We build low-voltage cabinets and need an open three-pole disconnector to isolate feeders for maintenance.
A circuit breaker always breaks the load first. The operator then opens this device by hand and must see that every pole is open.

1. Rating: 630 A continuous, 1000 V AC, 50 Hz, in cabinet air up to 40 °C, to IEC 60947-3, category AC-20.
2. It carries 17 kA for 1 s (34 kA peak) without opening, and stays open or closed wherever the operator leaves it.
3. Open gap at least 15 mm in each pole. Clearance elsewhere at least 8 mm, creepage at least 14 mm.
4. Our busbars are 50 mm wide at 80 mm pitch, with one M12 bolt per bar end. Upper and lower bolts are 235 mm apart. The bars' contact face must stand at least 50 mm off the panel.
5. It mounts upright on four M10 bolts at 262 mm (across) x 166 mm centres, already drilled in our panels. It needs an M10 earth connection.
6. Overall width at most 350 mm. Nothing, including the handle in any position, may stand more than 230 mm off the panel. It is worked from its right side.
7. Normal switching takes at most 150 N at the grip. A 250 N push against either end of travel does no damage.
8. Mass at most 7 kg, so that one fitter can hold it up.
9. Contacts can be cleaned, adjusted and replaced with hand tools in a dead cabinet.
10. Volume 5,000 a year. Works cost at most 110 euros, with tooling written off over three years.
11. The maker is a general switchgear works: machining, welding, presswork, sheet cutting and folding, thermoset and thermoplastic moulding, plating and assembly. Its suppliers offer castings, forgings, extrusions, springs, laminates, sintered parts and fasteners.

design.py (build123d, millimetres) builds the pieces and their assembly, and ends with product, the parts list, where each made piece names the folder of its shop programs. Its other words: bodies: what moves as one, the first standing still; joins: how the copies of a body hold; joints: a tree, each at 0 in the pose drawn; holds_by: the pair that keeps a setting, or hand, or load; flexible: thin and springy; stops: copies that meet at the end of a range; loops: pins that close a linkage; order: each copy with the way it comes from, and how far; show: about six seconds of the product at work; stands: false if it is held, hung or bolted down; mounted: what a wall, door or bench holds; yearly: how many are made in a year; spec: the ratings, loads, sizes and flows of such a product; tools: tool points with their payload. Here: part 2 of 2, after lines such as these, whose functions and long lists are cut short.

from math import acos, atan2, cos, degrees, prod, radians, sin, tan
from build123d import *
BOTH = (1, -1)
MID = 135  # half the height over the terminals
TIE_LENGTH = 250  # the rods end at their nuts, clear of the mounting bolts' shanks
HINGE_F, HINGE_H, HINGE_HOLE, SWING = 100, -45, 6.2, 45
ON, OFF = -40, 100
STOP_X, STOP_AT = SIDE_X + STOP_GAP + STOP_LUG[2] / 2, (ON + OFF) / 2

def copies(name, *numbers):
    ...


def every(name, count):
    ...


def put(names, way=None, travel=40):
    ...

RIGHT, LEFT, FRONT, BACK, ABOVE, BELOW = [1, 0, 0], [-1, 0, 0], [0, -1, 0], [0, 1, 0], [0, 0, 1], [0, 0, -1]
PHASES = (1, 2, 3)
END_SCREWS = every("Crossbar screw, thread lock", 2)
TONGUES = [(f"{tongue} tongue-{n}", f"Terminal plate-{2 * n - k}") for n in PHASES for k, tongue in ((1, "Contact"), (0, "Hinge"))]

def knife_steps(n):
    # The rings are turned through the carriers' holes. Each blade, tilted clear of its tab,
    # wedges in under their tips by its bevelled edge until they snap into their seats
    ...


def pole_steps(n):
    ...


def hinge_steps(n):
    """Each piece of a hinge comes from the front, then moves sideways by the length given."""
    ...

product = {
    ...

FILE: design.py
    "order": [
        *[{"group": f"terminal {n}", "steps": [put([tongue]), put([plate], BACK)]}  # riveted on an anvil that holds the tongue
          for n, (tongue, plate) in enumerate(TONGUES, 1)],
        *[knife_steps(n) for n in PHASES],
        *[pole_steps(n) for n in PHASES],
        {"group": "earth", "steps": [
            put(["Earth bracket-1"]), put(["Earth bolt-1"], ABOVE, 80),
            put(["Earth washer-1"], BELOW), put(["Earth spring washer-1"], BELOW), put(["Earth nut-1"], BELOW)]},
        {"group": "stop plate", "steps": [put(["Side plate-1"]), put(every("Stop block", 2), RIGHT)]},
        {"group": "left end", "steps": [
            put(["Tapped side plate-1"]), put(every("Tie rod", 4), RIGHT), put(copies("Foot", 3, 4), LEFT), put(["@earth"], LEFT),
            put(copies("Tie spring washer", 5, 6, 7, 8), LEFT), put(copies("Tie nut", 5, 6, 7, 8), LEFT),
            put(["Insulating sheet-1"], RIGHT, TIE_LENGTH)]},
        {"group": "shaft", "steps": [  # the cranks are welded in a jig, with a bar through their eyes
            put(["Shaft-1"]), *[put([arm], LEFT, 140) for arm in ("Crank-1", "Crank-2")],
            *[put([arm], RIGHT, 140) for arm in ("Crank-4", "Crank-3")],
            put(every("Link", 2), ABOVE), *[{"put": [pin], "path": [[15, 0, 0], [0, 30, 0]]} for pin in every("Link pin", 2)],
            put(every("Pin clip", 2), ABOVE), put(["Shaft clip-2"], BACK), put(["Shaft washer-1"], LEFT), put(["Shaft spring-1"], LEFT)]},
        {"group": "handle", "steps": [put(["Hub insert-1"]), put(["Handle-1"], LEFT)]},  # it is moulded round the insert
        put(["@pole 1"]), put(copies("Spacer", 1, 2), RIGHT), put(["@pole 2"], RIGHT), put(copies("Spacer", 3, 4), RIGHT), put(["@pole 3"], RIGHT),
        put(["@shaft"], BACK, 120), put(["@left end"], LEFT, TIE_LENGTH), put(["Shaft clip-1"], BACK),
        *[{"put": [name], "path": [[3 * s, 0, 0], [0, -40, 0]]} for name, s in zip(every("Sleeve", 4), 2 * BOTH)],
        *hinge_steps(2), *hinge_steps(1), *hinge_steps(3),  # the contacts get a film of grease
        put(["Crossbar core-1"], LEFT, 210),
        put(["End tube-1"], RIGHT, 60), put(["End tube-2"], LEFT, 60), put(END_SCREWS[:1], RIGHT), put(END_SCREWS[1:], LEFT),
        put(["Hand shield-1"], RIGHT, 70), put(["@stop plate"], RIGHT, 70), put(copies("Foot", 1, 2), RIGHT),
        put(every("Tie spring washer", 4), RIGHT), put(every("Tie nut", 4), RIGHT),  # all eight to 4 N m, on a flat fixture
        put(["Stop lug-1"], RIGHT, 60), put(["Stop pin-1"], [0, -sin(radians(STOP_AT)), -cos(radians(STOP_AT))], 120),
        put(["@handle"], RIGHT), put(["Shaft clip-3"], BACK),
        put(every("Terminal bolt", 6), BACK, 90), put(every("Terminal washer", 6), FRONT),
        put(every("Terminal spring washer", 6), FRONT), put(every("Terminal nut", 6), FRONT),
    ],
    "show": [{"move": {"handle": end}, "seconds": time} for end, time in ((OFF, 2), (OFF, 0.8), (ON, 2.5), (ON, 0.7))],
    "stands": False,
    "mounted": every("Foot", 4),
    "spec": {"volts": 1000, "amps": 630, "hz": 50, "ka": 17, "bil_kv": 8, "watts_lost": 75, "cooling": "AN", "ip": 0,
             "grams": 6200,
             "celsius": [-60, 40], "size": [None, None, 2 * MID],
             "mates": [*[[bolt, "stud M12"] for bolt in every("Terminal bolt", 6)], ["Earth bolt-1", "stud M10"]],
             "swap": {"pull": FRONT, "grip": "Side plate-1", "live": False, "tools": True},
             "loads": [{"joint": "handle", "newtons": 250}],
             "work": [{"drive": "handle", "by": "arm", "out": "blades", "travel": SWING, "newtons": 24000}]},  # N mm of contact and hinge friction
}
